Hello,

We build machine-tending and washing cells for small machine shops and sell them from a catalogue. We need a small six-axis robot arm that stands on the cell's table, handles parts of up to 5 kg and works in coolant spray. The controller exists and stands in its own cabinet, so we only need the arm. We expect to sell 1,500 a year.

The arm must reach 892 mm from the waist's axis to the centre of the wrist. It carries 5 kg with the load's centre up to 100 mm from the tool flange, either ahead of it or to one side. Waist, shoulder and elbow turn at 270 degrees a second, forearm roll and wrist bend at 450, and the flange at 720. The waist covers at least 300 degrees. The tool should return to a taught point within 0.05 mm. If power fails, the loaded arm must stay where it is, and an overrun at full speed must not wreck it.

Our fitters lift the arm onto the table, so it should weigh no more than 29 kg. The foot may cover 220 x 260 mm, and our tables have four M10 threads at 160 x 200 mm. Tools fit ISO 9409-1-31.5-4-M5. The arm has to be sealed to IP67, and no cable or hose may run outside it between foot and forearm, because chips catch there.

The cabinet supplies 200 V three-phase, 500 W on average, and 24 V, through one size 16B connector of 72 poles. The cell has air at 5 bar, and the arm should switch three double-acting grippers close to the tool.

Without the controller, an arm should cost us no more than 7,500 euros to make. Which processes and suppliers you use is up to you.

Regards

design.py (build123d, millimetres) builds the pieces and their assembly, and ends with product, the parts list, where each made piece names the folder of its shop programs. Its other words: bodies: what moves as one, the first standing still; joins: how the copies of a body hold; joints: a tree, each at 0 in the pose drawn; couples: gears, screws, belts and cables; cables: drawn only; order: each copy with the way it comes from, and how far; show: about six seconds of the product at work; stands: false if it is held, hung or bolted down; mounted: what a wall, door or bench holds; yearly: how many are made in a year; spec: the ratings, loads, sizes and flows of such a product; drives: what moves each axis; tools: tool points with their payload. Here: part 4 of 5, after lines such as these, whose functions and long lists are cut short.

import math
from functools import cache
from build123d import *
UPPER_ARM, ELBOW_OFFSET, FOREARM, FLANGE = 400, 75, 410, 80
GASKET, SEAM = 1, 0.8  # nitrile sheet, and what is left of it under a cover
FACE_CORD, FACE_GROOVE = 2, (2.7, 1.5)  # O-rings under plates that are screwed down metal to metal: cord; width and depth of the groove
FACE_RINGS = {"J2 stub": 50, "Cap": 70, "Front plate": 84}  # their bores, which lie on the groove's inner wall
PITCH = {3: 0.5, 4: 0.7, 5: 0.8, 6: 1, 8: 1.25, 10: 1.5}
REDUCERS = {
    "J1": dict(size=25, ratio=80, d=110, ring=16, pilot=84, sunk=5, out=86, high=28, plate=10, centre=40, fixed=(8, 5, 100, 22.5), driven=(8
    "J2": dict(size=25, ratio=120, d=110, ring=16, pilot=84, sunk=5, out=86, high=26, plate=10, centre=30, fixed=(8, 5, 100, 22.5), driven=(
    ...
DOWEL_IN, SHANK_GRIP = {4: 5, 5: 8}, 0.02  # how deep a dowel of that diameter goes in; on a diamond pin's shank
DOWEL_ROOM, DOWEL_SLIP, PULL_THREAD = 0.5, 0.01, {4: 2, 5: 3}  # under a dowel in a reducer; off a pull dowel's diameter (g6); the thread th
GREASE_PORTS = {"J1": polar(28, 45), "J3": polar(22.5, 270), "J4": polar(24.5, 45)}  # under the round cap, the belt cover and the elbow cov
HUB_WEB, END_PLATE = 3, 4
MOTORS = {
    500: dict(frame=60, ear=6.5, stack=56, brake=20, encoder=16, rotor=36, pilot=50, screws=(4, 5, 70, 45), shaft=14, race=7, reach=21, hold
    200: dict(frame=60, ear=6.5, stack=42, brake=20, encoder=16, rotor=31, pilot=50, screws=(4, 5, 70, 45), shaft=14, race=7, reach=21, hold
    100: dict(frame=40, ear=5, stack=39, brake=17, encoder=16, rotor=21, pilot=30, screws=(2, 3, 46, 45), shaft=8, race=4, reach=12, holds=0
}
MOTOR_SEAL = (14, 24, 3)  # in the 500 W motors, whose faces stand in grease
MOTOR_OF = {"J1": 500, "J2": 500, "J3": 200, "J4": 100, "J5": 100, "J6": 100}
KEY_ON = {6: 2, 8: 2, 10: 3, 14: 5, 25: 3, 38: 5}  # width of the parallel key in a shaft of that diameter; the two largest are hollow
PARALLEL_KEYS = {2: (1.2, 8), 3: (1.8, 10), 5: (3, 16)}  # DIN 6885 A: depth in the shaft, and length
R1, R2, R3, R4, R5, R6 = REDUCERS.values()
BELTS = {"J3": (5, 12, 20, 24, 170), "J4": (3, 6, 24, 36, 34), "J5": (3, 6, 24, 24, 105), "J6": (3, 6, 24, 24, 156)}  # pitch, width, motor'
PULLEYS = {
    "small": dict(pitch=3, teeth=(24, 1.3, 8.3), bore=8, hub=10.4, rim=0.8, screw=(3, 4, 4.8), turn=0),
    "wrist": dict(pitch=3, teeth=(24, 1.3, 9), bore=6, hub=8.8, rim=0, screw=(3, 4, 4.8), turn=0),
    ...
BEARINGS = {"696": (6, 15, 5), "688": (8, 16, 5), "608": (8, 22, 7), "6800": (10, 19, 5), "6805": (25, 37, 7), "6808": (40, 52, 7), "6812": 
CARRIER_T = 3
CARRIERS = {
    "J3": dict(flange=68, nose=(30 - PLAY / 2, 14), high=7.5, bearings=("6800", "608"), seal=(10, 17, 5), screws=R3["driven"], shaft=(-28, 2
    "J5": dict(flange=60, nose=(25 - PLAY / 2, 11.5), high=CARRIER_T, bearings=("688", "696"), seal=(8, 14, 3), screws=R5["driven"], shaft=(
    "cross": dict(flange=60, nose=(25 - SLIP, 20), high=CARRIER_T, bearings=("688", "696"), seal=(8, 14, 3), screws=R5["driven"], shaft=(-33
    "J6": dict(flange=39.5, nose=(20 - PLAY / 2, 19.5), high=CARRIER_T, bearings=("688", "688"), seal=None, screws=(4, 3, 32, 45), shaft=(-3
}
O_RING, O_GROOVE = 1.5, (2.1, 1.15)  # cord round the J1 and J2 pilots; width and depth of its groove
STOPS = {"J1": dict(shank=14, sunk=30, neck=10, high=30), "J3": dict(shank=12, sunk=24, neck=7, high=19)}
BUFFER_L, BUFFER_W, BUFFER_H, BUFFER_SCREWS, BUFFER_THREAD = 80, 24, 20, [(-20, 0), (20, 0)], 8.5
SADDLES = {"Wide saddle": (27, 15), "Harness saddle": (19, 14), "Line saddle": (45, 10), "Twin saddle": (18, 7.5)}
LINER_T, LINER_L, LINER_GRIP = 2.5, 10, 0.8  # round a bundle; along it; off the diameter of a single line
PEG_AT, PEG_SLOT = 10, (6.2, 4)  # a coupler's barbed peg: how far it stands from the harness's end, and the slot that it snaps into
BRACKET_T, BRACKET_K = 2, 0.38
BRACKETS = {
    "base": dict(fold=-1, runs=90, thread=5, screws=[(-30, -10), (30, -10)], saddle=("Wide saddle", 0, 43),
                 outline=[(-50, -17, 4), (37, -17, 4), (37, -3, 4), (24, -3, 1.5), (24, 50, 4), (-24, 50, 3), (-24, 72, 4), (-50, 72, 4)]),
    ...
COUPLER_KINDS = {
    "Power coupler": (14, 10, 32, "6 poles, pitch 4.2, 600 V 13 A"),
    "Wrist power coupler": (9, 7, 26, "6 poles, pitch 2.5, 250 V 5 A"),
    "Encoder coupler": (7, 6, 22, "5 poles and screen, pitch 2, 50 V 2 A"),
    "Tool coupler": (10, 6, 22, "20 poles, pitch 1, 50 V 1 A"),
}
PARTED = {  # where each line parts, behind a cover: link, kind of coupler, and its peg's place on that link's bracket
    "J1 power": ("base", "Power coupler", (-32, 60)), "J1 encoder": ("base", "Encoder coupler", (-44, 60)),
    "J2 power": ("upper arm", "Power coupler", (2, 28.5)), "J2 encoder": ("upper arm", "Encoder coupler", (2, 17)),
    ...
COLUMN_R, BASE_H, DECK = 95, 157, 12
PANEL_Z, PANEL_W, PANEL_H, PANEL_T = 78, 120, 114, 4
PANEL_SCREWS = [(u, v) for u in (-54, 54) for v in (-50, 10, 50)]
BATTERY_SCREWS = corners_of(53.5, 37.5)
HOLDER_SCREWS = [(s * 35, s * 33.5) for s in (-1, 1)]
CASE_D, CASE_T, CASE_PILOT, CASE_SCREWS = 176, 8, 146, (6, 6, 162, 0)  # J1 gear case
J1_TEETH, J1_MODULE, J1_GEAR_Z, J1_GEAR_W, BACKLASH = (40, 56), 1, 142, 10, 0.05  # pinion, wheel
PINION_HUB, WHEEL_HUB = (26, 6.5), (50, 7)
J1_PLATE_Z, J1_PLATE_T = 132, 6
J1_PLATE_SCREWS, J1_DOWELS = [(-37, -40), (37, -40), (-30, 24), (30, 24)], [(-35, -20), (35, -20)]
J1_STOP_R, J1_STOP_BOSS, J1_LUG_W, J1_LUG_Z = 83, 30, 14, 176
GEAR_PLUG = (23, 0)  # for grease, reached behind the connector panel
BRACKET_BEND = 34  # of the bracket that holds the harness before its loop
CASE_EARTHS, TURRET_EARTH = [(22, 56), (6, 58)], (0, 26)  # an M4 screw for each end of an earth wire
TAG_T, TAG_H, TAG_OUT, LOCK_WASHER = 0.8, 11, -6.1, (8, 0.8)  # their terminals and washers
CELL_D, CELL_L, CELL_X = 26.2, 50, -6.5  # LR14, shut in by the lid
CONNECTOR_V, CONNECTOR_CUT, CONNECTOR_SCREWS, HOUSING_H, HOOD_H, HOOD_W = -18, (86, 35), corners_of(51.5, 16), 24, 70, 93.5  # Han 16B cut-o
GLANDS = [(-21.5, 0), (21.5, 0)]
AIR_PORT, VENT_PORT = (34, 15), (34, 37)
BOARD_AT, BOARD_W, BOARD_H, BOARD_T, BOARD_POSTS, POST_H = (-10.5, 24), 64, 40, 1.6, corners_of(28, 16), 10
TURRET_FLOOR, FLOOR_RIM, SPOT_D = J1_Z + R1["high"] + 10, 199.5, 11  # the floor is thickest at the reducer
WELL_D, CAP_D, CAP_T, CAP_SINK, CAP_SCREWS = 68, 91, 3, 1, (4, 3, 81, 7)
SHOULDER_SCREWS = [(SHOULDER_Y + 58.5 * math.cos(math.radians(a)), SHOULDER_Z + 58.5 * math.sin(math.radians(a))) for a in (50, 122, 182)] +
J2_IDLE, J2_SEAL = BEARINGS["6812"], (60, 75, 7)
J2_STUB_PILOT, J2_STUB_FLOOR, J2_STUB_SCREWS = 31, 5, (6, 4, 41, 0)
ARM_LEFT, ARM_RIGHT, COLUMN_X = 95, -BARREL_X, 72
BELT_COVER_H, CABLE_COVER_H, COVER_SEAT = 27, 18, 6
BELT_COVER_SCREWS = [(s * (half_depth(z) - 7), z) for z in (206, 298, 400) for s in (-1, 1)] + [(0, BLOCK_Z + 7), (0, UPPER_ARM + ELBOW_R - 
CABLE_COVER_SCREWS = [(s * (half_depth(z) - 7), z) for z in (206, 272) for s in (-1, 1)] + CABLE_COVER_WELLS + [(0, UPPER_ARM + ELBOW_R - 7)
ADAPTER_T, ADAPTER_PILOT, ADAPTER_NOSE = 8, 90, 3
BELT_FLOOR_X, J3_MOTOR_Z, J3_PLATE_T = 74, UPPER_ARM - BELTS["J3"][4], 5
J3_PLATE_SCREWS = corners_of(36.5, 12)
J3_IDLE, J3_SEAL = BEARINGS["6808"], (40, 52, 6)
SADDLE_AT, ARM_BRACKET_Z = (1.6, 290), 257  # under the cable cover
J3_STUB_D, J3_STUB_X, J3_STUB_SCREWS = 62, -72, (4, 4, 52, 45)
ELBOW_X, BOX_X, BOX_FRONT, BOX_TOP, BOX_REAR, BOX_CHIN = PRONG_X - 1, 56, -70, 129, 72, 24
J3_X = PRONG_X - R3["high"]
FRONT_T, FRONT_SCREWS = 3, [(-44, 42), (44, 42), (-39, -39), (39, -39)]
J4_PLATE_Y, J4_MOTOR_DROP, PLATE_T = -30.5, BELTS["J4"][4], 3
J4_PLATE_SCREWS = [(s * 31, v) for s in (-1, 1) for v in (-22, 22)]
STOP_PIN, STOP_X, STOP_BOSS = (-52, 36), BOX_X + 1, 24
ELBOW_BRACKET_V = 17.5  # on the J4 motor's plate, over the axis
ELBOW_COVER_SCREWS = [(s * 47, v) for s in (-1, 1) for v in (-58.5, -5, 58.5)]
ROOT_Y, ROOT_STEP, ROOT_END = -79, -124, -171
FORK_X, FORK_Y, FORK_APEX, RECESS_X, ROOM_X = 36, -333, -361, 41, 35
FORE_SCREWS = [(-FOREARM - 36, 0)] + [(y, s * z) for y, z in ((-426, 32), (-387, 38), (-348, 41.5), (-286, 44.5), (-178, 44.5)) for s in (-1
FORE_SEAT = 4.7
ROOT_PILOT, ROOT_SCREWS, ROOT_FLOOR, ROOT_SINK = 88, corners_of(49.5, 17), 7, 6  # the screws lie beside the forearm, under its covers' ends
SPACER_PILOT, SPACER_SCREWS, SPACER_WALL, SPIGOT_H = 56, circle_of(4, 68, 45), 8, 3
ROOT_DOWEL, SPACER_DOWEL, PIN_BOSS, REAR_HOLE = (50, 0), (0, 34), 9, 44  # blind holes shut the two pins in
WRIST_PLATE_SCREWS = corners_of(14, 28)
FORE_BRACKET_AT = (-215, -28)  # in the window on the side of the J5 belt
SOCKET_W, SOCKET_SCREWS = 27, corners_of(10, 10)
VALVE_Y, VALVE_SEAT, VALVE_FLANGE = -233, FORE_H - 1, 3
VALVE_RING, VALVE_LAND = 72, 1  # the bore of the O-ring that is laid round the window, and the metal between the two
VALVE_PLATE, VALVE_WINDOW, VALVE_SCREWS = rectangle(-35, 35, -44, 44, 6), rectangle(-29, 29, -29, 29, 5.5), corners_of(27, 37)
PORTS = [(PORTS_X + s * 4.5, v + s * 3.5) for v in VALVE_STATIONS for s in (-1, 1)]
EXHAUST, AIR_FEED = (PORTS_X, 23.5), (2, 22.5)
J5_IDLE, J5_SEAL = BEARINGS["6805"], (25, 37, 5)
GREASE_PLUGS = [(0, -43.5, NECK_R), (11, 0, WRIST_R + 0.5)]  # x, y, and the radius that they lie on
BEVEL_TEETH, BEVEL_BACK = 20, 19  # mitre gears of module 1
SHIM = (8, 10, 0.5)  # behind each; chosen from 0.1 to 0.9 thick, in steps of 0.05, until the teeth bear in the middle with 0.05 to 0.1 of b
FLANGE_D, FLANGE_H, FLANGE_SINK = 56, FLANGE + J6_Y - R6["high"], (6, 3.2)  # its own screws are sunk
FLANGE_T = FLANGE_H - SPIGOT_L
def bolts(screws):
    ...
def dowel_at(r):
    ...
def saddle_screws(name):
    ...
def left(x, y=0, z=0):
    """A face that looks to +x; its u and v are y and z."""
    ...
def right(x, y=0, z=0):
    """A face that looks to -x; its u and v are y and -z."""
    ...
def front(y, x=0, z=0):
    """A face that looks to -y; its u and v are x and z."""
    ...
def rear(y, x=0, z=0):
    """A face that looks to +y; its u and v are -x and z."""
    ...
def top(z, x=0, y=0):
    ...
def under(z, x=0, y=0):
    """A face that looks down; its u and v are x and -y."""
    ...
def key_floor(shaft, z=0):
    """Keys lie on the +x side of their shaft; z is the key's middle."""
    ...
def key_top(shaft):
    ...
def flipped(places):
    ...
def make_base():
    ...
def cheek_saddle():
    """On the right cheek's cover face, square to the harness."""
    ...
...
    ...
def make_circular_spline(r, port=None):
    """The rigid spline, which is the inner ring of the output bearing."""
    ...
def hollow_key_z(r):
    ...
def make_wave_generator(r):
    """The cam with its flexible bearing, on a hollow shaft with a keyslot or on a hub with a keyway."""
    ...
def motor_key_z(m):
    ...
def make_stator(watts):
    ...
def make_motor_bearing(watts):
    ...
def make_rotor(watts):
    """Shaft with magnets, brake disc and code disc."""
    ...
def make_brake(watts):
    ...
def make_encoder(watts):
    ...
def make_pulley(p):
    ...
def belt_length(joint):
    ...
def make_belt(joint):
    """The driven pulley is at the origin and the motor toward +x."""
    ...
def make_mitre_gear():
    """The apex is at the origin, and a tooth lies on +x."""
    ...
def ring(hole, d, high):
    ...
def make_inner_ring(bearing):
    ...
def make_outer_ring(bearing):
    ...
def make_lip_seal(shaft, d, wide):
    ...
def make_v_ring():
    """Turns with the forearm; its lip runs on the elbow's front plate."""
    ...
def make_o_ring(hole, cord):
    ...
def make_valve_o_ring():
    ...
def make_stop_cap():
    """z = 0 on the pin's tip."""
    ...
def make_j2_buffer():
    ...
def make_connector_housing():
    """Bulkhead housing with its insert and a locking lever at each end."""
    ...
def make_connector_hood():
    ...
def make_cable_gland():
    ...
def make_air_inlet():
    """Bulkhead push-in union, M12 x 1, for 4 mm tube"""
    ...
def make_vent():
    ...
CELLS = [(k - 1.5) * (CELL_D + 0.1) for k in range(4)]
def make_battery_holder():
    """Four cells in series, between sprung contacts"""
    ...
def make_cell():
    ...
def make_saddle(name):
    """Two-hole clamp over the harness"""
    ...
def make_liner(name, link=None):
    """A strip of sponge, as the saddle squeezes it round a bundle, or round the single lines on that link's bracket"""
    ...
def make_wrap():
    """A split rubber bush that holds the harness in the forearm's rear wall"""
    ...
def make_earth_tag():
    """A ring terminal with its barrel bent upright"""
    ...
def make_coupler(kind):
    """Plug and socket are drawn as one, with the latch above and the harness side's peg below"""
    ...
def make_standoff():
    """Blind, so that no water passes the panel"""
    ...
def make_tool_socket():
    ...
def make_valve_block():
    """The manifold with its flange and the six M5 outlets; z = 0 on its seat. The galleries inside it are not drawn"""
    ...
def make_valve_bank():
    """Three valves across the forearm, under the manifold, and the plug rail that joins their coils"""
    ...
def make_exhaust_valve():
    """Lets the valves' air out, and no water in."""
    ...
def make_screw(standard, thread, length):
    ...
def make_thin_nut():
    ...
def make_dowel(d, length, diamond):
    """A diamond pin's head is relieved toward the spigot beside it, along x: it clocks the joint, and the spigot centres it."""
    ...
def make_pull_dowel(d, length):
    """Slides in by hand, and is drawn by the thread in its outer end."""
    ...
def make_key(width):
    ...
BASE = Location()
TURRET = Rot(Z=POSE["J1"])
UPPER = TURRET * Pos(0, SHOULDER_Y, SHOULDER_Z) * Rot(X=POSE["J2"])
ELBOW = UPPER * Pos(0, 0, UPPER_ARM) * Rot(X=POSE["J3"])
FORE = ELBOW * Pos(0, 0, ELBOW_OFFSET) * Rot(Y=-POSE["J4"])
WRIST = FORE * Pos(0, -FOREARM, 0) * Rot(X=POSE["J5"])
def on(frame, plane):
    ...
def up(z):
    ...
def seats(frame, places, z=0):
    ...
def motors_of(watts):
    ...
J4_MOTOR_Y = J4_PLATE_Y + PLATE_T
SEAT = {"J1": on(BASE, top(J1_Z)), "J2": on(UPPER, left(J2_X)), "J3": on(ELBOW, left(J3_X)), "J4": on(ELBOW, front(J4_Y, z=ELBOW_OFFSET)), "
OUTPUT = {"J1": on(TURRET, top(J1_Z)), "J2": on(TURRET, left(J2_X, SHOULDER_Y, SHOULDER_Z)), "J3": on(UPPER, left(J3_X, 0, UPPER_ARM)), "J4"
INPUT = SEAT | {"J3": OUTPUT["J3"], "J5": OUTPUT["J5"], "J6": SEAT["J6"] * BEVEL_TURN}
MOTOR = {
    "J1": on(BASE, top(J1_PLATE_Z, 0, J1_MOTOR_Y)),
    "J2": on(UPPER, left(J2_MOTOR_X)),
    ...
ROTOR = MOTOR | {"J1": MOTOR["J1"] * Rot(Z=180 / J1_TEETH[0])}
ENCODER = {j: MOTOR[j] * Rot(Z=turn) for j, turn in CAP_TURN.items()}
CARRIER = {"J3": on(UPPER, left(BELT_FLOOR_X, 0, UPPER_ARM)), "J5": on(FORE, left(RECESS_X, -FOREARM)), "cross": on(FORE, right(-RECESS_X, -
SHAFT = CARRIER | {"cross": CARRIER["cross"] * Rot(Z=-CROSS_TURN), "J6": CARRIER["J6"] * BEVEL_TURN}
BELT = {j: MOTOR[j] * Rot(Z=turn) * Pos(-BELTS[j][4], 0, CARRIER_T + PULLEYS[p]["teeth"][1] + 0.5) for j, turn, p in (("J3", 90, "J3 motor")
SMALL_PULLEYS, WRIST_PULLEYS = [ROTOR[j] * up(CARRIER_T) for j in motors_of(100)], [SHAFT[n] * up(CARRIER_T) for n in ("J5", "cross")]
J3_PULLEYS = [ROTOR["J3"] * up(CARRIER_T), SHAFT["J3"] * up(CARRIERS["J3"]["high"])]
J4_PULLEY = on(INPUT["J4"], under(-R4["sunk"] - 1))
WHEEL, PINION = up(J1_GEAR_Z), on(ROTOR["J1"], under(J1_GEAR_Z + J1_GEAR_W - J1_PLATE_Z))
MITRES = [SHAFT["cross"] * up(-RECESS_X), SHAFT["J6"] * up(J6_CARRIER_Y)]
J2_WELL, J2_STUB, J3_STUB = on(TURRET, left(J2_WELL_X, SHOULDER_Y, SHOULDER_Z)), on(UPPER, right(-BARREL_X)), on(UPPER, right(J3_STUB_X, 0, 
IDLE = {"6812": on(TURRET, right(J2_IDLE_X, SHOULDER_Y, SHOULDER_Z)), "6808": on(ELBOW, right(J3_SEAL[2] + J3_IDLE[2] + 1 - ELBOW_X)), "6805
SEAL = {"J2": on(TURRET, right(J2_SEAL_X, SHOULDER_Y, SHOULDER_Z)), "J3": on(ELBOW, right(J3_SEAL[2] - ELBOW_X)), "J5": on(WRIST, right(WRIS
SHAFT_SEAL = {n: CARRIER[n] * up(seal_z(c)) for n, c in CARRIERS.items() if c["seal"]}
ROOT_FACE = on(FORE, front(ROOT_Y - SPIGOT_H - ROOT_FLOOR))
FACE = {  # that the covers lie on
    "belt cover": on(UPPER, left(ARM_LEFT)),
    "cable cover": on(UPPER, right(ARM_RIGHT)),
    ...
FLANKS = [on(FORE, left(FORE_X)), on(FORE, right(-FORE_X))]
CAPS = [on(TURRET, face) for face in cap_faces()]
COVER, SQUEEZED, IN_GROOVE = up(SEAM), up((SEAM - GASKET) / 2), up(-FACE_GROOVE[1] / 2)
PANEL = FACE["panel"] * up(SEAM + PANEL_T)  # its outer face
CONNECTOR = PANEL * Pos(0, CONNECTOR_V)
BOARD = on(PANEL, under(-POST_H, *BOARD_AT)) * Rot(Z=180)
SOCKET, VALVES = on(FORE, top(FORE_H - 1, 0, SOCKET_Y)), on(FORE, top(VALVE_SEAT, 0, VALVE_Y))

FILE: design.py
BRACKET = {
    "base": Pos(0, BRACKET_BEND, J1_PLATE_Z - BRACKET_T),
    "upper arm": on(UPPER, right(ARM_RIGHT, 0, ARM_BRACKET_Z)),
    "elbow": on(ELBOW, rear(J4_MOTOR_Y, z=ELBOW_OFFSET + ELBOW_BRACKET_V)) * Rot(Z=180),
    "forearm": on(FORE, right(RECESS_X + BRACKET_T, *FORE_BRACKET_AT)),
}
CLAMPS = {  # link, and the place of each copy
    "Wide saddle": [("base", on(BRACKET["base"], shelf_saddle("base"))), ("turret", on(TURRET, cheek_saddle()))],
    "Harness saddle": [("upper arm", on(UPPER, arm_saddle()))],
    "Line saddle": [("upper arm", on(BRACKET["upper arm"], shelf_saddle("upper arm")))],
    "Twin saddle": [("elbow", on(BRACKET["elbow"], shelf_saddle("elbow")))],
}
EARTHS = [on(BASE, under(BASE_H + CASE_SPIGOT + 1, *at)) * Rot(Z=180) for at in CASE_EARTHS] + [on(TURRET, top(TURRET_FLOOR, *TURRET_EARTH))]
BUFFERS = [on(BASE, top(BASE_H, 0, J1_STOP_R)), on(ELBOW, left(STOP_X, *STOP_PIN))]
J2_BUFFERS = [on(TURRET, seat) for seat in buffer_seats()]


def output_dowel(joint, into=None):
    """A diamond pin is pressed into the piece that the reducer drives, head toward the reducer; a pull dowel lies in both."""
    r = REDUCERS[joint]
    mouth = OUTPUT[joint] * Pos(*dowel_at(r)[0], r["high"]) * Rot(Z=r["pin"][2])
    return mouth * Rot(X=180 if into else 0) * Pos(Z=-DOWEL_IN[r["pin"][0]]), into


# No pin is pressed against a reducer's bearing: the diamond pins go into their pieces on the bench, and where a link
# comes into its fork from the side, a pull dowel slides in afterwards and is shut in by the flange that centres the joint
DOWELS = {  # name: diameter, length, and for each copy its body, its place and what it is pressed into
    "Dowel": (4, 10, [("base", at, "Gear case") for at in seats(BASE, J1_DOWELS, J1_PLATE_Z + 1.5)]),
    "Diamond pin": (4, 10, [("forearm", *output_dowel("J4", "Forearm root")), ("flange", *output_dowel("J6", "Tool flange")), ("forearm", on(FORE, front(ROOT_STEP + DOWEL_IN[4], *ROOT_DOWEL)), "Forearm root"),
                            ("forearm", on(FORE, rear(ROOT_END - DOWEL_IN[4], *SPACER_DOWEL)) * Rot(Z=90), "Forearm")]),
    "Diamond pin of J1": (5, 16, [("turret", *output_dowel("J1", "Turret"))]),
    "Long dowel": (5, 16, [(body, *output_dowel(j)) for j, body in (("J2", "turret"), ("J3", "upper arm"))]),
    "J5 dowel": (4, 10, [("forearm", *output_dowel("J5"))]),
}
PULL_DOWELS = ("Long dowel", "J5 dowel")
# Keyed shafts: the body that each turns with, its diameter, its place, and the middles of its keys
KEYED = [(f"{j} motor", MOTORS[w]["shaft"], ROTOR[j], [motor_key_z(MOTORS[w])]) for j, w in MOTOR_OF.items()]
KEYED += [(f"{j} input", REDUCERS[j]["shaft"], INPUT[j], [hollow_key_z(REDUCERS[j])]) for j in ("J1", "J4")]
KEYED += [("J6 cross shaft" if n == "cross" else f"{n} input", d, SHAFT[n], [z]) for n, c in CARRIERS.items() for d, z in shaft_keys(c)]


def key_seats(width):
    return [(body, on(frame, key_floor(d, z))) for body, d, frame, middles in KEYED for z in middles if KEY_ON[d] == width]


def coupler_at(line):
    """z runs along the line, from the harness's end."""
    link, kind, peg = PARTED[line]
    return on(on(BRACKET[link], shelf(link)) * Pos(*peg) * Rot(Z=BRACKETS[link]["runs"]), left(-PEG_AT, 0, COUPLER_KINDS[kind][1] / 2))


def lines_with(kind):
    return [line for line in PARTED if PARTED[line][1] == kind]


def motor_bearings(watts):
    m = MOTORS[watts]
    return [MOTOR[j] * up(z) for j in motors_of(watts) for z in (-1 - m["race"], 1 - m["stack"])]


def bearing_seats(size):
    return [CARRIER[n] * up(low) for n, c in CARRIERS.items() for held, low, _ in bearing_spans(c) if held == size]


def on_key(frame, shaft, length, z):
    """A set screw whose tip bears on the key, and keeps the hub in its place along the shaft."""
    return [on(frame, left(key_top(shaft) + length, 0, z))]


def pulley_screw(frame, kind):
    return on_key(frame, PULLEYS[kind]["bore"], *PULLEYS[kind]["screw"][1:])


def hub_screw(joint):
    r = REDUCERS[joint]
    return [on(INPUT[joint], under(r["hub"][0]) if r["end"][1] > 0 else top(r["hub"][1]))]


def ring_screws(joint):
    return seats(SEAT[joint], bolts(REDUCERS[joint]["fixed"]), REDUCERS[joint]["ring"])


def motor_screws(joint):
    m = MOTORS[MOTOR_OF[joint]]
    return seats(on(MOTOR[joint], under(-m["ear"])), flipped(bolts(m["screws"])))


def carrier_screws(name):
    return seats(CARRIER[name], bolts(CARRIERS[name]["screws"]), CARRIER_T)


def clamp_screws(name, k=0):
    return seats(CLAMPS[name][k][1], saddle_screws(name), 1)


def bracket_screws(link, beneath=False):
    """The heads lie on the tab's upper side, or beneath it."""
    places = BRACKETS[link]["screws"]
    return seats(on(BRACKET[link], under(0)), flipped(places)) if beneath else seats(BRACKET[link], places, BRACKET_T)


CAP, BUTTON, SET, SEMS = "ISO4762", "ISO7380", "ISO4026", "SEMS"  # the last is a cap screw with a captive serrated washer
# Cap screws are of grade 12.9. Set screws, and the screws of reducers, motors, plates, stubs, buffers and brackets, go in with medium thread lock.
# Metal joints, and threads that lead inside, get liquid sealant, which is not drawn
SCREWS = {  # name: body, standard, thread, length, seats
    "Gear case screw": ("base", CAP, 6, 20, seats(SEAT["J1"], bolts(CASE_SCREWS))),
    "J1 plate screw": ("base", CAP, 5, 16, seats(on(BASE, under(J1_PLATE_Z)), flipped(J1_PLATE_SCREWS[:2])) + bracket_screws("base", beneath=True)),
    "J1 motor screw": ("base", CAP, 5, 12, motor_screws("J1")),
    "J1 pinion screw": ("J1 motor", SET, 4, 4, on_key(PINION, MOTORS[500]["shaft"], 4, J1_GEAR_W + PINION_HUB[1] / 2)),
    "J1 wheel screw": ("J1 input", SET, 4, 4, on_key(WHEEL, R1["shaft"], 4, J1_GEAR_W + WHEEL_HUB[1] / 2)),
    "J1 ring screw": ("base", CAP, 5, 25, ring_screws("J1")),
    "J1 output screw": ("turret", CAP, 6, 20, seats(TURRET, bolts(R1["driven"]), TURRET_FLOOR)),
    "J1 grease plug": ("turret", SET, 6, 6, seats(TURRET, [GREASE_PORTS["J1"]], TURRET_FLOOR + 0.5)),
    "Gear grease plug": ("base", SET, 6, 6, seats(on(BASE, under(J1_PLATE_Z)), flipped([GEAR_PLUG]))),
    "J2 motor screw": ("upper arm", CAP, 5, 12, motor_screws("J2")),
    "J2 hub screw, thread lock": ("J2 motor", CAP, 5, 12, hub_screw("J2")),
    "J2 ring screw": ("upper arm", CAP, 5, 35, ring_screws("J2")),
    "J2 output screw": ("turret", CAP, 5, 20, seats(J2_WELL, bolts(R2["driven"]), CARRIER_T)),
    "J2 grease plug": ("turret", SET, 6, 6, [J2_WELL * up(CARRIER_T)]),
    "J2 buffer screw": ("turret", CAP, 4, 10, [at for buffer in J2_BUFFERS for at in seats(buffer, BUFFER_SCREWS, 3)]),
    "J2 stub screw": ("upper arm", CAP, 4, 12, seats(J2_STUB, bolts(J2_STUB_SCREWS), J2_STUB_FLOOR)),
    "J3 motor screw": ("upper arm", CAP, 5, 12, motor_screws("J3")),
    "J3 plate screw": ("upper arm", CAP, 4, 12, seats(MOTOR["J3"], J3_PLATE_SCREWS, J3_PLATE_T)),
    "J3 motor pulley screw": ("J3 motor", SET, 4, 4, pulley_screw(J3_PULLEYS[0], "J3 motor")),
    "J3 pulley screw": ("J3 input", SET, 4, 6, pulley_screw(J3_PULLEYS[1], "J3")),
    "J3 hub screw, thread lock": ("J3 input", CAP, 4, 10, hub_screw("J3")),
    "J3 grease plug": ("elbow", SET, 10, 10, [on(ELBOW, right(J3_X - 16))]),
    "J3 filler plug": ("upper arm", SET, 6, 6, seats(CARRIER["J3"], [GREASE_PORTS["J3"]])),
    "J3 ring screw": ("elbow", CAP, 4, 20, ring_screws("J3")),
    "J3 output screw": ("upper arm", CAP, 4, 20, carrier_screws("J3")),
    "J3 stub screw, thread lock": ("upper arm", CAP, 4, 10, seats(J3_STUB, bolts(J3_STUB_SCREWS), CARRIER_T)),
    "J4 motor screw": ("elbow", CAP, 3, 8, motor_screws("J4")),
    "J4 plate screw": ("elbow", CAP, 3, 8, seats(on(ELBOW, rear(J4_MOTOR_Y, z=ELBOW_OFFSET)), J4_PLATE_SCREWS)),
    "J4 motor pulley screw": ("J4 motor", SET, 3, 4, pulley_screw(SMALL_PULLEYS[0], "small")),
    "J4 pulley screw": ("J4 input", SET, 4, 5, pulley_screw(J4_PULLEY, "J4")),
    "J4 grease plug": ("elbow", SET, 4, 4, seats(on(SEAT["J4"], under(-R4["sunk"])), flipped([GREASE_PORTS["J4"]]))),
    "J4 ring screw": ("elbow", CAP, 3, 20, ring_screws("J4")),
    "J4 output screw": ("forearm", CAP, 4, 16, seats(ROOT_FACE, bolts(R4["driven"]))),
    "Forearm screw": ("forearm", CAP, 5, 16, seats(on(FORE, rear(ROOT_END + SPACER_WALL)), SPACER_SCREWS)),
    "Spacer screw": ("forearm", CAP, 5, 50, seats(on(FORE, front(ROOT_END + ROOT_SINK)), ROOT_SCREWS)),
    "J5 motor screw": ("forearm", CAP, 3, 8, motor_screws("J5")),
    "J5 plate screw": ("forearm", CAP, 3, 8, seats(MOTOR["J5"], WRIST_PLATE_SCREWS, PLATE_T)),
    "J5 motor pulley screw": ("J5 motor", SET, 3, 4, pulley_screw(SMALL_PULLEYS[1], "small")),
    "J5 pulley screw": ("J5 input", SET, 3, 4, pulley_screw(WRIST_PULLEYS[0], "wrist")),
    "J5 hub screw, thread lock": ("J5 input", CAP, 3, 8, hub_screw("J5")),
    "J5 ring screw": ("wrist", CAP, 3, 16, ring_screws("J5")),
    "J5 output screw": ("forearm", CAP, 4, 16, carrier_screws("J5")),
    "Wrist stub screw, thread lock": ("forearm", CAP, 4, 8, carrier_screws("cross")),
    "J6 motor screw": ("forearm", CAP, 3, 8, motor_screws("J6")),
    "J6 plate screw": ("forearm", CAP, 3, 8, seats(MOTOR["J6"], WRIST_PLATE_SCREWS, PLATE_T)),
    "J6 motor pulley screw": ("J6 motor", SET, 3, 4, pulley_screw(SMALL_PULLEYS[2], "small")),
    "Cross pulley screw": ("J6 cross shaft", SET, 3, 4, pulley_screw(WRIST_PULLEYS[1], "wrist")),
    "Cross gear screw": ("J6 cross shaft", SET, 3, 3, on_key(MITRES[0], 8, 3, BEVEL_BACK - 4)),
    "J6 gear screw": ("J6 input", SET, 3, 3, on_key(MITRES[1], 8, 3, BEVEL_BACK - 4)),
    "J6 carrier screw": ("wrist", CAP, 3, 8, carrier_screws("J6")),
    "J6 hub screw, thread lock": ("J6 input", CAP, 3, 8, hub_screw("J6")),
    "J6 ring screw": ("wrist", CAP, 3, 20, ring_screws("J6")),
    "Flange screw": ("flange", CAP, 3, 8, seats(OUTPUT["J6"], bolts(R6["driven"]), R6["high"] + FLANGE_T - FLANGE_SINK[1])),
    "Grease plug": ("wrist", SET, 6, 6, [on(WRIST, top(r - 0.3, x, y)) for x, y, r in GREASE_PLUGS]),
    "Valve screw": ("forearm", BUTTON, 3, 8, seats(VALVES, VALVE_SCREWS, VALVE_FLANGE)),
    "Port plug": ("forearm", SET, 5, 5, seats(VALVES, PORTS, VALVE_FLANGE)),
    "Socket screw": ("forearm", BUTTON, 3, 6, seats(SOCKET, SOCKET_SCREWS, 2)),
    "Saddle screw": ("upper arm", BUTTON, 3, 6, clamp_screws("Harness saddle")),
    "Cheek saddle screw": ("turret", BUTTON, 3, 6, clamp_screws("Wide saddle", 1)),
    "Base saddle screw": ("base", BUTTON, 3, 6, clamp_screws("Wide saddle")),
    "Line saddle screw": ("upper arm", BUTTON, 3, 6, clamp_screws("Line saddle")),
    "Twin saddle screw": ("elbow", BUTTON, 3, 6, clamp_screws("Twin saddle")),
    "Arm bracket screw": ("upper arm", BUTTON, 3, 6, bracket_screws("upper arm")),
    "Elbow bracket screw": ("elbow", BUTTON, 3, 6, bracket_screws("elbow")),
    "Forearm bracket screw": ("forearm", BUTTON, 3, 8, bracket_screws("forearm", beneath=True)),
    "Base earth screw": ("base", SEMS, 4, 6, [at * up(TAG_T) for at in EARTHS[:2]]),
    "Turret earth screw": ("turret", SEMS, 4, 8, [EARTHS[2] * up(TAG_T)]),
    "Holder screw": ("base", BUTTON, 3, 6, seats(FACE["battery lid"], HOLDER_SCREWS, 2)),
    "Board screw": ("base", BUTTON, 3, 6, seats(BOARD, BOARD_POSTS, BOARD_T)),
    "Connector screw": ("base", CAP, 4, 8, seats(CONNECTOR, CONNECTOR_SCREWS, 4)),
    "Panel screw": ("base", CAP, 4, 10, seats(PANEL, PANEL_SCREWS)),
    "Lid screw": ("base", CAP, 4, 10, seats(FACE["battery lid"], BATTERY_SCREWS, SEAM + 3)),
    "Top cap screw": ("turret", BUTTON, 3, 8, seats(CAPS[0], bolts(CAP_SCREWS), CAP_T)),
    "Side cap screw": ("turret", BUTTON, 3, 8, seats(CAPS[1], bolts(CAP_SCREWS), CAP_T)),
    "Shoulder cover screw": ("turret", CAP, 4, 12, seats(FACE["shoulder cover"], flipped(SHOULDER_SCREWS), SEAM + COVER_SEAT)),
    "Belt cover screw": ("upper arm", CAP, 4, 12, seats(FACE["belt cover"], BELT_COVER_SCREWS, SEAM + COVER_SEAT)),
    "Cable cover screw": ("upper arm", CAP, 4, 12, seats(FACE["cable cover"], flipped(CABLE_COVER_SCREWS), SEAM + COVER_SEAT)),
    "Elbow cover screw": ("elbow", CAP, 4, 10, seats(FACE["elbow cover"], ELBOW_COVER_SCREWS, SEAM + 4)),
    "Front plate screw": ("elbow", BUTTON, 3, 8, seats(FACE["front plate"], FRONT_SCREWS, FRONT_T)),
    "J5 cover screw": ("forearm", CAP, 3, 10, seats(FLANKS[0], FORE_SCREWS, SEAM + FORE_SEAT)),
    "J6 cover screw": ("forearm", CAP, 3, 10, seats(FLANKS[1], FORE_SCREWS, SEAM + FORE_SEAT)),
}


def screws(name):
    _, standard, thread, length, places = SCREWS[name]
    screw = make_screw(standard, thread, length)
    return [at * screw for at in places]


def dowels(name):
    d, length, places = DOWELS[name]
    dowel = make_pull_dowel(d, length) if name in PULL_DOWELS else make_dowel(d, length, "Diamond" in name)
    return [at * dowel for _, at, _ in places]


def keys(width):
    key = make_key(width)
    return [at * key for _, at in key_seats(width)]


def couplers(kind):
    coupler = make_coupler(kind)
    return [coupler_at(line) * coupler for line in lines_with(kind)]


def face_ring(name):
    return make_o_ring(FACE_RINGS[name], FACE_CORD)


if __name__ == "__main__":
    forearm_cover, forearm_gasket, cap, cap_ring, wrist_plate = make_forearm_cover(), make_gasket("forearm cover"), make_round_cap(), face_ring("Cap"), make_wrist_motor_plate()
    o_ring, small_pulley, wrist_pulley, mitre_gear = make_o_ring(R1["pilot"], O_RING), make_pulley(PULLEYS["small"]), make_pulley(PULLEYS["wrist"]), make_mitre_gear()
    gland, nut, standoff, cell = make_cable_gland(), make_thin_nut(), make_standoff(), make_cell()
    assembly = Compound(children=[
        BASE * make_base(),  # Base-1
        TURRET * make_turret(),  # Turret-1
        UPPER * make_upper_arm(),  # Upper arm-1
        ELBOW * make_elbow_housing(),  # Elbow housing-1
        FORE * make_forearm_root(),  # Forearm root-1
        FORE * make_forearm_spacer(),  # Forearm spacer-1
        FORE * make_forearm(),  # Forearm-1
        WRIST * make_wrist_body(),  # Wrist body-1
        OUTPUT["J6"] * up(R6["high"]) * make_tool_flange(),  # Tool flange-1
        FACE["belt cover"] * COVER * make_belt_cover(),  # Belt cover-1
        FACE["belt cover"] * SQUEEZED * make_gasket("belt cover"),  # Belt cover gasket-1
        FACE["cable cover"] * COVER * make_cable_cover(),  # Cable cover-1
        FACE["cable cover"] * SQUEEZED * make_gasket("cable cover"),  # Cable cover gasket-1
        FACE["shoulder cover"] * COVER * make_shoulder_cover(),  # Shoulder cover-1
        FACE["shoulder cover"] * SQUEEZED * make_gasket("shoulder cover"),  # Shoulder cover gasket-1
        FACE["battery lid"] * COVER * make_battery_lid(),  # Battery lid-1
        FACE["battery lid"] * SQUEEZED * make_gasket("battery lid"),  # Battery lid gasket-1
        FACE["elbow cover"] * COVER * make_elbow_cover(),  # Elbow cover-1
        FACE["elbow cover"] * SQUEEZED * make_gasket("elbow cover"),  # Elbow cover gasket-1
        FACE["panel"] * COVER * make_connector_panel(),  # Connector panel-1
        FACE["panel"] * SQUEEZED * make_gasket("panel"),  # Panel gasket-1
        FACE["front plate"] * make_front_plate(),  # Front plate-1
        FACE["front plate"] * IN_GROOVE * face_ring("Front plate"),  # Front plate O-ring-1
        *[at * COVER * forearm_cover for at in FLANKS],  # Forearm cover
        *[at * SQUEEZED * forearm_gasket for at in FLANKS],  # Forearm cover gasket
        *[at * cap for at in CAPS],  # Round cap
        *[at * IN_GROOVE * cap_ring for at in CAPS],  # Cap O-ring
        SEAT["J1"] * make_flexspline(R1),  # J1 flexspline-1
        SEAT["J1"] * make_crossed_rollers(R1),  # J1 crossed roller bearing-1
        OUTPUT["J1"] * make_circular_spline(R1, GREASE_PORTS["J1"]),  # J1 circular spline-1
        INPUT["J1"] * make_wave_generator(R1),  # J1 wave generator-1
        SEAT["J2"] * make_flexspline(R2),  # J2 flexspline-1
        SEAT["J2"] * make_crossed_rollers(R2),  # J2 crossed roller bearing-1
        OUTPUT["J2"] * make_circular_spline(R2),  # J2 circular spline-1
        INPUT["J2"] * make_wave_generator(R2),  # J2 wave generator-1
        SEAT["J3"] * make_flexspline(R3),  # J3 flexspline-1
        SEAT["J3"] * make_crossed_rollers(R3),  # J3 crossed roller bearing-1
        OUTPUT["J3"] * make_circular_spline(R3, GREASE_PORTS["J3"]),  # J3 circular spline-1
        INPUT["J3"] * make_wave_generator(R3),  # J3 wave generator-1
        SEAT["J4"] * make_flexspline(R4, GREASE_PORTS["J4"]),  # J4 flexspline-1
        SEAT["J4"] * make_crossed_rollers(R4),  # J4 crossed roller bearing-1
        OUTPUT["J4"] * make_circular_spline(R4),  # J4 circular spline-1
        INPUT["J4"] * make_wave_generator(R4),  # J4 wave generator-1
        SEAT["J5"] * make_flexspline(R5),  # J5 flexspline-1
        SEAT["J5"] * make_crossed_rollers(R5),  # J5 crossed roller bearing-1
        OUTPUT["J5"] * make_circular_spline(R5),  # J5 circular spline-1
        INPUT["J5"] * make_wave_generator(R5),  # J5 wave generator-1
        SEAT["J6"] * make_flexspline(R6),  # J6 flexspline-1
        SEAT["J6"] * make_crossed_rollers(R6),  # J6 crossed roller bearing-1
        OUTPUT["J6"] * make_circular_spline(R6),  # J6 circular spline-1
        INPUT["J6"] * make_wave_generator(R6),  # J6 wave generator-1
        *[MOTOR[j] * make_stator(500) for j in motors_of(500)],  # Motor 500 W stator
        *[ROTOR[j] * make_rotor(500) for j in motors_of(500)],  # Motor 500 W rotor
        *[MOTOR[j] * make_brake(500) for j in motors_of(500)],  # Motor 500 W brake
        *[ENCODER[j] * make_encoder(500) for j in motors_of(500)],  # Motor 500 W encoder
        *[at * make_motor_bearing(500) for at in motor_bearings(500)],  # Motor 500 W bearing
        *[on(MOTOR[j], under(2.5)) * make_lip_seal(*MOTOR_SEAL) for j in motors_of(500)],  # Motor 500 W seal
        *[MOTOR[j] * make_stator(200) for j in motors_of(200)],  # Motor 200 W stator
        *[ROTOR[j] * make_rotor(200) for j in motors_of(200)],  # Motor 200 W rotor
        *[MOTOR[j] * make_brake(200) for j in motors_of(200)],  # Motor 200 W brake
        *[ENCODER[j] * make_encoder(200) for j in motors_of(200)],  # Motor 200 W encoder
        *[at * make_motor_bearing(200) for at in motor_bearings(200)],  # Motor 200 W bearing
        *[MOTOR[j] * make_stator(100) for j in motors_of(100)],  # Motor 100 W stator
        *[ROTOR[j] * make_rotor(100) for j in motors_of(100)],  # Motor 100 W rotor
        *[MOTOR[j] * make_brake(100) for j in motors_of(100)],  # Motor 100 W brake
        *[ENCODER[j] * make_encoder(100) for j in motors_of(100)],  # Motor 100 W encoder
        *[at * make_motor_bearing(100) for at in motor_bearings(100)],  # Motor 100 W bearing
        *keys(2),  # Key 2 mm
        *keys(3),  # Key 3 mm
        *keys(5),  # Key 5 mm
        up(BASE_H) * make_gear_case(),  # Gear case-1
        up(J1_PLATE_Z) * make_j1_motor_plate(),  # J1 motor plate-1
        *dowels("Dowel"),  # Dowel
        *dowels("Diamond pin"),  # Diamond pin
        *dowels("Diamond pin of J1"),  # Diamond pin of J1
        *dowels("Long dowel"),  # Long dowel
        *dowels("J5 dowel"),  # J5 dowel
        BRACKET["base"] * make_harness_bracket(),  # Harness bracket-1
        BRACKET["upper arm"] * make_arm_bracket(),  # Arm bracket-1
        BRACKET["elbow"] * make_elbow_bracket(),  # Elbow bracket-1
        BRACKET["forearm"] * make_forearm_bracket(),  # Forearm bracket-1
        PINION * make_j1_pinion(),  # J1 pinion-1
        WHEEL * make_j1_wheel(),  # J1 wheel-1
        up(J1_PLATE_Z + J1_PLATE_T) * make_j1_guard_tube(),  # J1 guard tube-1
        *[SEAT[j] * up(-O_GROOVE[1] / 2) * o_ring for j in ("J1", "J2")],  # O-ring
        SEAT["J2"] * up(-ADAPTER_T) * make_j2_motor_adapter(),  # J2 motor adapter-1
        J2_WELL * make_j2_centring_plug(),  # J2 centring plug-1
        J2_STUB * make_j2_stub_shaft(),  # J2 stub shaft-1
        J2_STUB * IN_GROOVE * face_ring("J2 stub"),  # J2 stub O-ring-1
        J2_STUB * up(J2_STUB_FLOOR) * make_j2_guard_tube(),  # J2 guard tube-1
        MOTOR["J3"] * make_j3_motor_plate(),  # J3 motor plate-1
        J3_STUB * make_j3_stub_shaft(),  # J3 stub shaft-1
        on(ELBOW, front(J4_MOTOR_Y, z=ELBOW_OFFSET)) * make_j4_motor_plate(),  # J4 motor plate-1
        ROOT_FACE * make_j4_guard_tube(),  # J4 guard tube-1
        *[MOTOR[j] * wrist_plate for j in ("J5", "J6")],  # Wrist motor plate
        CARRIER["J3"] * make_j3_carrier(),  # J3 carrier-1
        SHAFT["J3"] * make_j3_input_shaft(),  # J3 input shaft-1
        CARRIER["J5"] * make_j5_carrier(),  # J5 carrier-1
        SHAFT["J5"] * make_j5_input_shaft(),  # J5 input shaft-1
        CARRIER["cross"] * make_wrist_stub_shaft(),  # Wrist stub shaft-1
        SHAFT["cross"] * make_j6_cross_shaft(),  # J6 cross shaft-1
        CARRIER["J6"] * make_j6_carrier(),  # J6 carrier-1
        SHAFT["J6"] * make_j6_input_shaft(),  # J6 input shaft-1
        *[at * make_inner_ring("6800") for at in bearing_seats("6800")],  # Bearing 6800 inner ring
        *[at * make_outer_ring("6800") for at in bearing_seats("6800")],  # Bearing 6800 outer ring
        *[at * make_inner_ring("608") for at in bearing_seats("608")],  # Bearing 608 inner ring
        *[at * make_outer_ring("608") for at in bearing_seats("608")],  # Bearing 608 outer ring
        *[at * make_inner_ring("688") for at in bearing_seats("688")],  # Bearing 688 inner ring
        *[at * make_outer_ring("688") for at in bearing_seats("688")],  # Bearing 688 outer ring
        *[at * make_inner_ring("696") for at in bearing_seats("696")],  # Bearing 696 inner ring
        *[at * make_outer_ring("696") for at in bearing_seats("696")],  # Bearing 696 outer ring
        IDLE["6812"] * make_inner_ring("6812"),  # Bearing 6812 inner ring-1
        IDLE["6812"] * make_outer_ring("6812"),  # Bearing 6812 outer ring-1
        IDLE["6808"] * make_inner_ring("6808"),  # Bearing 6808 inner ring-1
        IDLE["6808"] * make_outer_ring("6808"),  # Bearing 6808 outer ring-1
        IDLE["6805"] * make_inner_ring("6805"),  # Bearing 6805 inner ring-1
        IDLE["6805"] * make_outer_ring("6805"),  # Bearing 6805 outer ring-1

        SEAL["J2"] * make_lip_seal(*J2_SEAL),  # J2 lip seal-1
        SEAL["J3"] * make_lip_seal(*J3_SEAL),  # J3 lip seal-1
        SEAL["J5"] * make_lip_seal(*J5_SEAL),  # J5 lip seal-1
        SHAFT_SEAL["J3"] * make_lip_seal(*CARRIERS["J3"]["seal"]),  # J3 input seal-1
        *[SHAFT_SEAL[n] * make_lip_seal(*CARRIERS[n]["seal"]) for n in ("J5", "cross")],  # Wrist input seal
        on(FORE, front(BOX_FRONT - FRONT_T)) * make_v_ring(),  # J4 V-ring-1
        J3_PULLEYS[0] * make_pulley(PULLEYS["J3 motor"]),  # J3 motor pulley-1
        J3_PULLEYS[1] * make_pulley(PULLEYS["J3"]),  # J3 pulley-1
        J4_PULLEY * make_pulley(PULLEYS["J4"]),  # J4 pulley-1
        *[at * small_pulley for at in SMALL_PULLEYS],  # Small pulley
        *[at * wrist_pulley for at in WRIST_PULLEYS],  # Wrist pulley
        BELT["J3"] * make_belt("J3"),  # J3 belt-1
        BELT["J4"] * make_belt("J4"),  # J4 belt-1
        BELT["J5"] * make_belt("J5"),  # J5 belt-1
        BELT["J6"] * make_belt("J6"),  # J6 belt-1
        *[at * mitre_gear for at in MITRES],  # Mitre gear
        *[at * up(BEVEL_BACK) * ring(*SHIM) for at in MITRES],  # Mitre shim
        BUFFERS[0] * make_j1_stop_buffer(),  # J1 stop buffer-1
        *[at * make_j2_buffer() for at in J2_BUFFERS],  # J2 buffer
        BUFFERS[1] * make_j3_stop_buffer(),  # J3 stop buffer-1
        BUFFERS[1] * up(STOPS["J3"]["high"]) * make_stop_cap(),  # J3 stop cap-1
        CONNECTOR * make_connector_housing(),  # Connector housing-1
        CONNECTOR * up(HOUSING_H) * make_connector_hood(),  # Connector hood-1
        *[at * gland for at in seats(CONNECTOR, GLANDS, HOUSING_H + HOOD_H)],  # Cable gland
        PANEL * Pos(*AIR_PORT) * make_air_inlet(),  # Air inlet-1
        PANEL * Pos(*VENT_PORT) * make_vent(),  # Vent-1
        *[at * nut for at in seats(PANEL, [AIR_PORT, VENT_PORT], -PANEL_T - 6)],  # Bulkhead nut
        *[at * standoff for at in seats(on(PANEL, under(0)), flipped(PANEL_POSTS))],  # Standoff
        BOARD * make_encoder_board(),  # Encoder board-1
        FACE["battery lid"] * make_battery_holder(),  # Battery holder-1
        *[on(FACE["battery lid"], (front if k % 2 else rear)(0, u, CELL_X)) * cell for k, u in enumerate(CELLS)],  # Cell
        *[at * make_saddle("Wide saddle") for _, at in CLAMPS["Wide saddle"]],  # Wide saddle
        *[at * make_liner("Wide saddle") for _, at in CLAMPS["Wide saddle"]],  # Wide saddle liner
        *[at * make_saddle("Harness saddle") for _, at in CLAMPS["Harness saddle"]],  # Harness saddle
        *[at * make_liner("Harness saddle") for _, at in CLAMPS["Harness saddle"]],  # Harness saddle liner
        *[at * make_saddle("Line saddle") for _, at in CLAMPS["Line saddle"]],  # Line saddle
        *[at * make_liner("Line saddle", "upper arm") for _, at in CLAMPS["Line saddle"]],  # Line saddle liner
        *[at * make_saddle("Twin saddle") for _, at in CLAMPS["Twin saddle"]],  # Twin saddle
        *[at * make_liner("Twin saddle", "elbow") for _, at in CLAMPS["Twin saddle"]],  # Twin saddle liner
        on(FORE, front(ROOT_END + SPIGOT_H)) * make_wrap(),  # J4 harness wrap-1
        *[at * make_earth_tag() for at in EARTHS],  # Earth terminal
        *couplers("Power coupler"),  # Power coupler
        *couplers("Wrist power coupler"),  # Wrist power coupler
        *couplers("Encoder coupler"),  # Encoder coupler
        *couplers("Tool coupler"),  # Tool coupler
        SOCKET * make_tool_socket(),  # Tool socket-1
        VALVES * make_valve_block(),  # Valve block-1
        VALVES * make_valve_bank(),  # Valve bank-1
        VALVES * Pos(*EXHAUST, VALVE_FLANGE) * make_exhaust_valve(),  # Exhaust valve-1
        VALVES * IN_GROOVE * make_valve_o_ring(),  # Valve O-ring-1
        *screws("Gear case screw"),  # Gear case screw
        *screws("J1 plate screw"),  # J1 plate screw
        *screws("J1 motor screw"),  # J1 motor screw
        *screws("J1 pinion screw"),  # J1 pinion screw
        *screws("J1 wheel screw"),  # J1 wheel screw
        *screws("J1 ring screw"),  # J1 ring screw
        *screws("J1 output screw"),  # J1 output screw
        *screws("J1 grease plug"),  # J1 grease plug
        *screws("Gear grease plug"),  # Gear grease plug
        *screws("J2 motor screw"),  # J2 motor screw
        *screws("J2 hub screw, thread lock"),  # J2 hub screw, thread lock
        *screws("J2 ring screw"),  # J2 ring screw
        *screws("J2 output screw"),  # J2 output screw
        *screws("J2 grease plug"),  # J2 grease plug
        *screws("J2 buffer screw"),  # J2 buffer screw
        *screws("J2 stub screw"),  # J2 stub screw
        *screws("J3 motor screw"),  # J3 motor screw
        *screws("J3 plate screw"),  # J3 plate screw
        *screws("J3 motor pulley screw"),  # J3 motor pulley screw
        *screws("J3 pulley screw"),  # J3 pulley screw
        *screws("J3 hub screw, thread lock"),  # J3 hub screw, thread lock
        *screws("J3 grease plug"),  # J3 grease plug
        *screws("J3 filler plug"),  # J3 filler plug
        *screws("J3 ring screw"),  # J3 ring screw
        *screws("J3 output screw"),  # J3 output screw
        *screws("J3 stub screw, thread lock"),  # J3 stub screw, thread lock
        *screws("J4 motor screw"),  # J4 motor screw
        *screws("J4 plate screw"),  # J4 plate screw
        *screws("J4 motor pulley screw"),  # J4 motor pulley screw
        *screws("J4 pulley screw"),  # J4 pulley screw
        *screws("J4 grease plug"),  # J4 grease plug
        *screws("J4 ring screw"),  # J4 ring screw
        *screws("J4 output screw"),  # J4 output screw
        *screws("Forearm screw"),  # Forearm screw
        *screws("Spacer screw"),  # Spacer screw
        *screws("J5 motor screw"),  # J5 motor screw
        *screws("J5 plate screw"),  # J5 plate screw
        *screws("J5 motor pulley screw"),  # J5 motor pulley screw
        *screws("J5 pulley screw"),  # J5 pulley screw
        *screws("J5 hub screw, thread lock"),  # J5 hub screw, thread lock
        *screws("J5 ring screw"),  # J5 ring screw
        *screws("J5 output screw"),  # J5 output screw
        *screws("Wrist stub screw, thread lock"),  # Wrist stub screw, thread lock
        *screws("J6 motor screw"),  # J6 motor screw
        *screws("J6 plate screw"),  # J6 plate screw
        *screws("J6 motor pulley screw"),  # J6 motor pulley screw
        *screws("Cross pulley screw"),  # Cross pulley screw
        *screws("Cross gear screw"),  # Cross gear screw
        *screws("J6 gear screw"),  # J6 gear screw
        *screws("J6 carrier screw"),  # J6 carrier screw
        *screws("J6 hub screw, thread lock"),  # J6 hub screw, thread lock
        *screws("J6 ring screw"),  # J6 ring screw
        *screws("Flange screw"),  # Flange screw
        *screws("Grease plug"),  # Grease plug
        *screws("Valve screw"),  # Valve screw
        *screws("Port plug"),  # Port plug
        *screws("Socket screw"),  # Socket screw
        *screws("Saddle screw"),  # Saddle screw
        *screws("Cheek saddle screw"),  # Cheek saddle screw
        *screws("Base saddle screw"),  # Base saddle screw
        *screws("Line saddle screw"),  # Line saddle screw
        *screws("Twin saddle screw"),  # Twin saddle screw
        *screws("Arm bracket screw"),  # Arm bracket screw
        *screws("Elbow bracket screw"),  # Elbow bracket screw
        *screws("Forearm bracket screw"),  # Forearm bracket screw
        *screws("Base earth screw"),  # Base earth screw
        *screws("Turret earth screw"),  # Turret earth screw
        *screws("Holder screw"),  # Holder screw
        *screws("Board screw"),  # Board screw
        *screws("Connector screw"),  # Connector screw
        *screws("Panel screw"),  # Panel screw
        *screws("Lid screw"),  # Lid screw
        *screws("Top cap screw"),  # Top cap screw
        *screws("Side cap screw"),  # Side cap screw
        *screws("Shoulder cover screw"),  # Shoulder cover screw
        *screws("Belt cover screw"),  # Belt cover screw
        *screws("Cable cover screw"),  # Cable cover screw
        *screws("Elbow cover screw"),  # Elbow cover screw
        *screws("Front plate screw"),  # Front plate screw
        *screws("J5 cover screw"),  # J5 cover screw
        *screws("J6 cover screw"),  # J6 cover screw
    ])


# ================================================================ the product
def point(frame, *at):
    return [round(v, 3) for v in (frame * Pos(*at or (0, 0, 0))).position]


def way(frame, *along):
    return [round(v, 6) for v in (frame * Pos(*along or (0, 0, 1))).position - frame.position]


def copies(name, *numbers):
    return [f"{name}-{k}" for k in numbers or range(1, len(SCREWS[name][4]) + 1 if name in SCREWS else 2)]


def single(*names):
    return [f"{name}-1" for name in names]


def motor_part(joint, part):
    watts = MOTOR_OF[joint]
    return f"Motor {watts} W {part}-{motors_of(watts).index(joint) + 1}"


def motor_case(joint):
    k = 2 * motors_of(MOTOR_OF[joint]).index(joint)
    return [motor_part(joint, part) for part in ("stator", "brake", "encoder")] + copies(f"Motor {MOTOR_OF[joint]} W bearing", k + 1, k + 2) + [motor_part(joint, "seal")] * (MOTOR_OF[joint] == 500)


def keys_of(body):
    """Each key of a body, with its place."""
    return [(f"Key {width} mm-{k + 1}", at) for width in PARALLEL_KEYS for k, (owner, at) in enumerate(key_seats(width)) if owner == body]


def coupler_of(line):
    kind = PARTED[line][1]
    return f"{kind}-{lines_with(kind).index(line) + 1}"


def rings_in(carrier_name, side):
    """The inner or outer rings of a carrier's two bearings: in its nose, and at its other end."""
    held = [(n, size) for n, c in CARRIERS.items() for size in c["bearings"]]
    return [f"Bearing {size} {side} ring-{[s for _, s in held[:k + 1]].count(size)}" for k, (n, size) in enumerate(held) if n == carrier_name]


def outer(joint):
    return single(f"{joint} flexspline", f"{joint} crossed roller bearing")


def threads(d, places, start, end, male=False, pitch=None):
    return [{"male": male, "d": d, "pitch": pitch or PITCH[d], "from": [u, v, start], "to": [u, v, end]} for u, v in places]


def radial_thread(d, z, start, end):
    return [{"male": False, "d": d, "pitch": PITCH[d], "from": [start, 0, z], "to": [end, 0, z]}]


YELLOW, GREY, RUBBER, DARK, EARTH_WIRE = "#f0d01c paint", "#55585c paint", "black rubber", "#5a5e64 paint", "#7fb52a plastic"
CAST, BAR, PLATE, STEEL = "aluminium A356", "aluminium 6061-T6", "aluminium 5052-H32", "steel C45"
BRACKET_OF = {"base": "Harness bracket", "upper arm": "Arm bracket", "elbow": "Elbow bracket", "forearm": "Forearm bracket"}
MADE = [
    (CAST, GREY, ["Base", "Battery lid"]),
    (CAST, YELLOW, ["Turret", "Upper arm", "Elbow housing", "Forearm root", "Forearm spacer", "Forearm", "Wrist body", "Belt cover", "Cable cover", "Shoulder cover", "Elbow cover", "Forearm cover"]),
    (CAST, "aluminium", ["Gear case"]),
    (PLATE, YELLOW, ["Round cap", "Front plate"]),
    (PLATE, GREY, ["Connector panel"]),
    (BAR, "aluminium", ["J1 motor plate", "J2 motor adapter", "J2 centring plug", "J3 carrier", "J5 carrier", "J6 carrier"]),
    ("mild steel S235", "zinc steel", ["J3 motor plate", "J4 motor plate", "Wrist motor plate", *BRACKET_OF.values()]),
    ("stainless steel 420", "stainless steel", ["J2 stub shaft", "J3 stub shaft", "Wrist stub shaft"]),  # their seals' tracks stand in the wet
    (STEEL, "steel", ["J3 input shaft", "J5 input shaft", "J6 cross shaft", "J6 input shaft"]),
    (STEEL, "blackened steel", ["Tool flange"]),
    ("alloy steel 42CrMo4", "zinc steel", ["J1 stop buffer"]),
    ("alloy steel 42CrMo4", YELLOW, ["J3 stop buffer"]),
    ("acetal (POM)", "white plastic", ["J1 guard tube", "J2 guard tube", "J4 guard tube"]),
    ("rubber NBR", RUBBER, [f"{cover.capitalize()} gasket" for cover in GASKETS]),
    ("FR4", "green plastic", ["Encoder board"]),
]
pieces = {name: {"folder": name.lower().replace(" ", "_"), "material": material, "finish": finish} for material, finish, names in MADE for name in names}


def buy(name, what, material=None, finish=None, grams=None, tapped=None):
    words = {"bought": what, "material": material, "finish": finish, "grams": grams and round(grams, 1), "threads": tapped}
    pieces[name] = {word: value for word, value in words.items() if value}


for j, r in REDUCERS.items():
    unit = f"strain wave reducer, high-torque series, size {r['size']}, {r['ratio']}:1, {'hub' if r['end'] else 'hollow shaft'} input, with crossed roller bearing and seals"
    buy(f"{j} flexspline", unit, "steel", DARK, r["grams"] * 0.42, threads(4, [GREASE_PORTS["J4"]], -r["sunk"], END_PLATE - r["sunk"]) * (j == "J4"))
    buy(f"{j} circular spline", unit, "steel", DARK, r["grams"] * 0.43, threads(r["driven"][1], bolts(r["driven"]), r["high"], r["high"] - tapped_depth(r)))
    buy(f"{j} wave generator", unit, "steel", "steel")
    buy(f"{j} crossed roller bearing", unit, "steel", "steel")
for watts, m in MOTORS.items():
    unit = f"AC servo motor 200 V {watts} W, up to 6200 rpm, {m['frame']} mm frame, with short keyed shaft, {'oil seal, ' * (watts == 500)}brake {m['holds']} N m, absolute encoder and flying leads"
    buy(f"Motor {watts} W stator", unit, "steel", "black paint", m["grams"] * 0.52)
    buy(f"Motor {watts} W rotor", unit, "steel", "steel", m["grams"] * 0.22, threads(5, [(0, 0)], m["reach"], m["reach"] - 11) * (watts == 500))
    buy(f"Motor {watts} W brake", unit, "steel", "dark grey paint", m["grams"] * 0.19)
    buy(f"Motor {watts} W encoder", unit, "PBT-GF30", "#c0281e plastic", m["grams"] * 0.04)
    buy(f"Motor {watts} W bearing", unit, "steel", "steel", m["grams"] * 0.015)
buy("Motor 500 W seal", pieces["Motor 500 W stator"]["bought"], "rubber NBR", RUBBER)
for bearing, (d, wide, _) in BEARINGS.items():
    for side in ("inner", "outer"):
        buy(f"Bearing {bearing} {side} ring", *([f"BEARING {bearing}"] if d < 30 else [f"ball bearing {bearing}-2RS, {d} x {wide}", "steel", "steel", 0.7 * d - 8 * (d < 50)]))
for name, kind in (("J3 motor pulley", "J3 motor"), ("J3 pulley", "J3"), ("J4 pulley", "J4"), ("Small pulley", "small"), ("Wrist pulley", "wrist")):
    p = PULLEYS[kind]
    buy(name, f"timing pulley HTD {p['pitch']}M, {p['teeth'][0]} teeth, {'flanged' if p['rim'] else 'plain'}, bore {p['bore']} with keyway", "aluminium", "aluminium", None, radial_thread(p["screw"][0], p["screw"][2], key_top(p["bore"]), key_top(p["bore"]) + p["screw"][1]))
for j, (pitch, wide, *_) in BELTS.items():
    buy(f"{j} belt", f"toothed belt HTD {belt_length(j)}-{pitch}M-{wide}, glass cord", "rubber CR", RUBBER)
for name, size in (("J2 lip seal", J2_SEAL), ("J3 lip seal", J3_SEAL), ("J5 lip seal", J5_SEAL), ("J3 input seal", CARRIERS["J3"]["seal"]), ("Wrist input seal", CARRIERS["J5"]["seal"])):
    buy(name, "radial shaft seal {} x {} x {}, NBR".format(*size), "rubber NBR", RUBBER)
for name, (d, length, _) in DOWELS.items():
    if name in PULL_DOWELS:
        buy(name, f"pull dowel {d} g6 x {length} with an M{PULL_THREAD[d]} thread in its end, hardened and ground", "steel", "steel")
    else:
        buy(name, *([f"diamond locating pin {d} x {length}, hardened and ground, shank r6, head f6", "steel", "steel"] if "Diamond" in name else [f"ISO2338 {d}x{length}"]))
for width, (_, length) in PARALLEL_KEYS.items():
    buy(f"Key {width} mm", f"parallel key DIN 6885 A {width} x {width} x {length}", "steel", "steel")
for kind, (*_, what) in COUPLER_KINDS.items():
    buy(kind, f"keyed wire-to-wire plug and socket with latch and mounting peg, {what}", "PA6", "white plastic" if "ower" in kind else "black plastic")
for name, (_, standard, thread, length, _) in SCREWS.items():
    painted = "cover" in name or "cap" in name or name in ("Grease plug", "Valve screw", "Port plug", "Front plate screw")
    if standard == SEMS:
        buy(name, f"socket cap screw M{thread} x {length} with captive serrated washer", "steel", "zinc steel", None, threads(thread, [(0, 0)], 0, LOCK_WASHER[1] - length, True))
    else:
        buy(name, f"{standard} M{thread}x{length}", finish=YELLOW if painted else None)
for name, hole in FACE_RINGS.items():
    buy(f"{name} O-ring", f"ORING {hole}x{FACE_CORD}")
for name, (wide, high) in SADDLES.items():
    buy(name, f"two-hole cable saddle {wide} x {high}, steel 1 mm, zinc-plated", "steel", "zinc steel")
    buy(f"{name} liner", f"closed-cell sponge strip 4 x {LINER_L}, CR, oil-resistant", "foam", RUBBER)
for name, teeth, hole, (hub, long) in zip(("J1 pinion", "J1 wheel"), J1_TEETH, (MOTORS[500]["shaft"], R1["shaft"]), (PINION_HUB, WHEEL_HUB)):
    what = f"spur gear, module {J1_MODULE}, {teeth} teeth, hardened, flanks ground to ISO 1328 grade 6, bore {hole} with keyway"
    buy(name, what, "steel", "steel", None, radial_thread(4, J1_GEAR_W + long / 2, key_top(hole), hub / 2))
buy("J4 V-ring", "V-ring face seal for a 62 mm shaft, NBR", "rubber NBR", RUBBER)
buy("O-ring", f"ORING {R1['pilot']}x{O_RING}")
buy("Valve O-ring", f"O-ring {VALVE_RING} x {FACE_CORD}, NBR 70, laid in a square groove", "rubber NBR", RUBBER)
buy("Bulkhead nut", "ISO4035 M12x1")
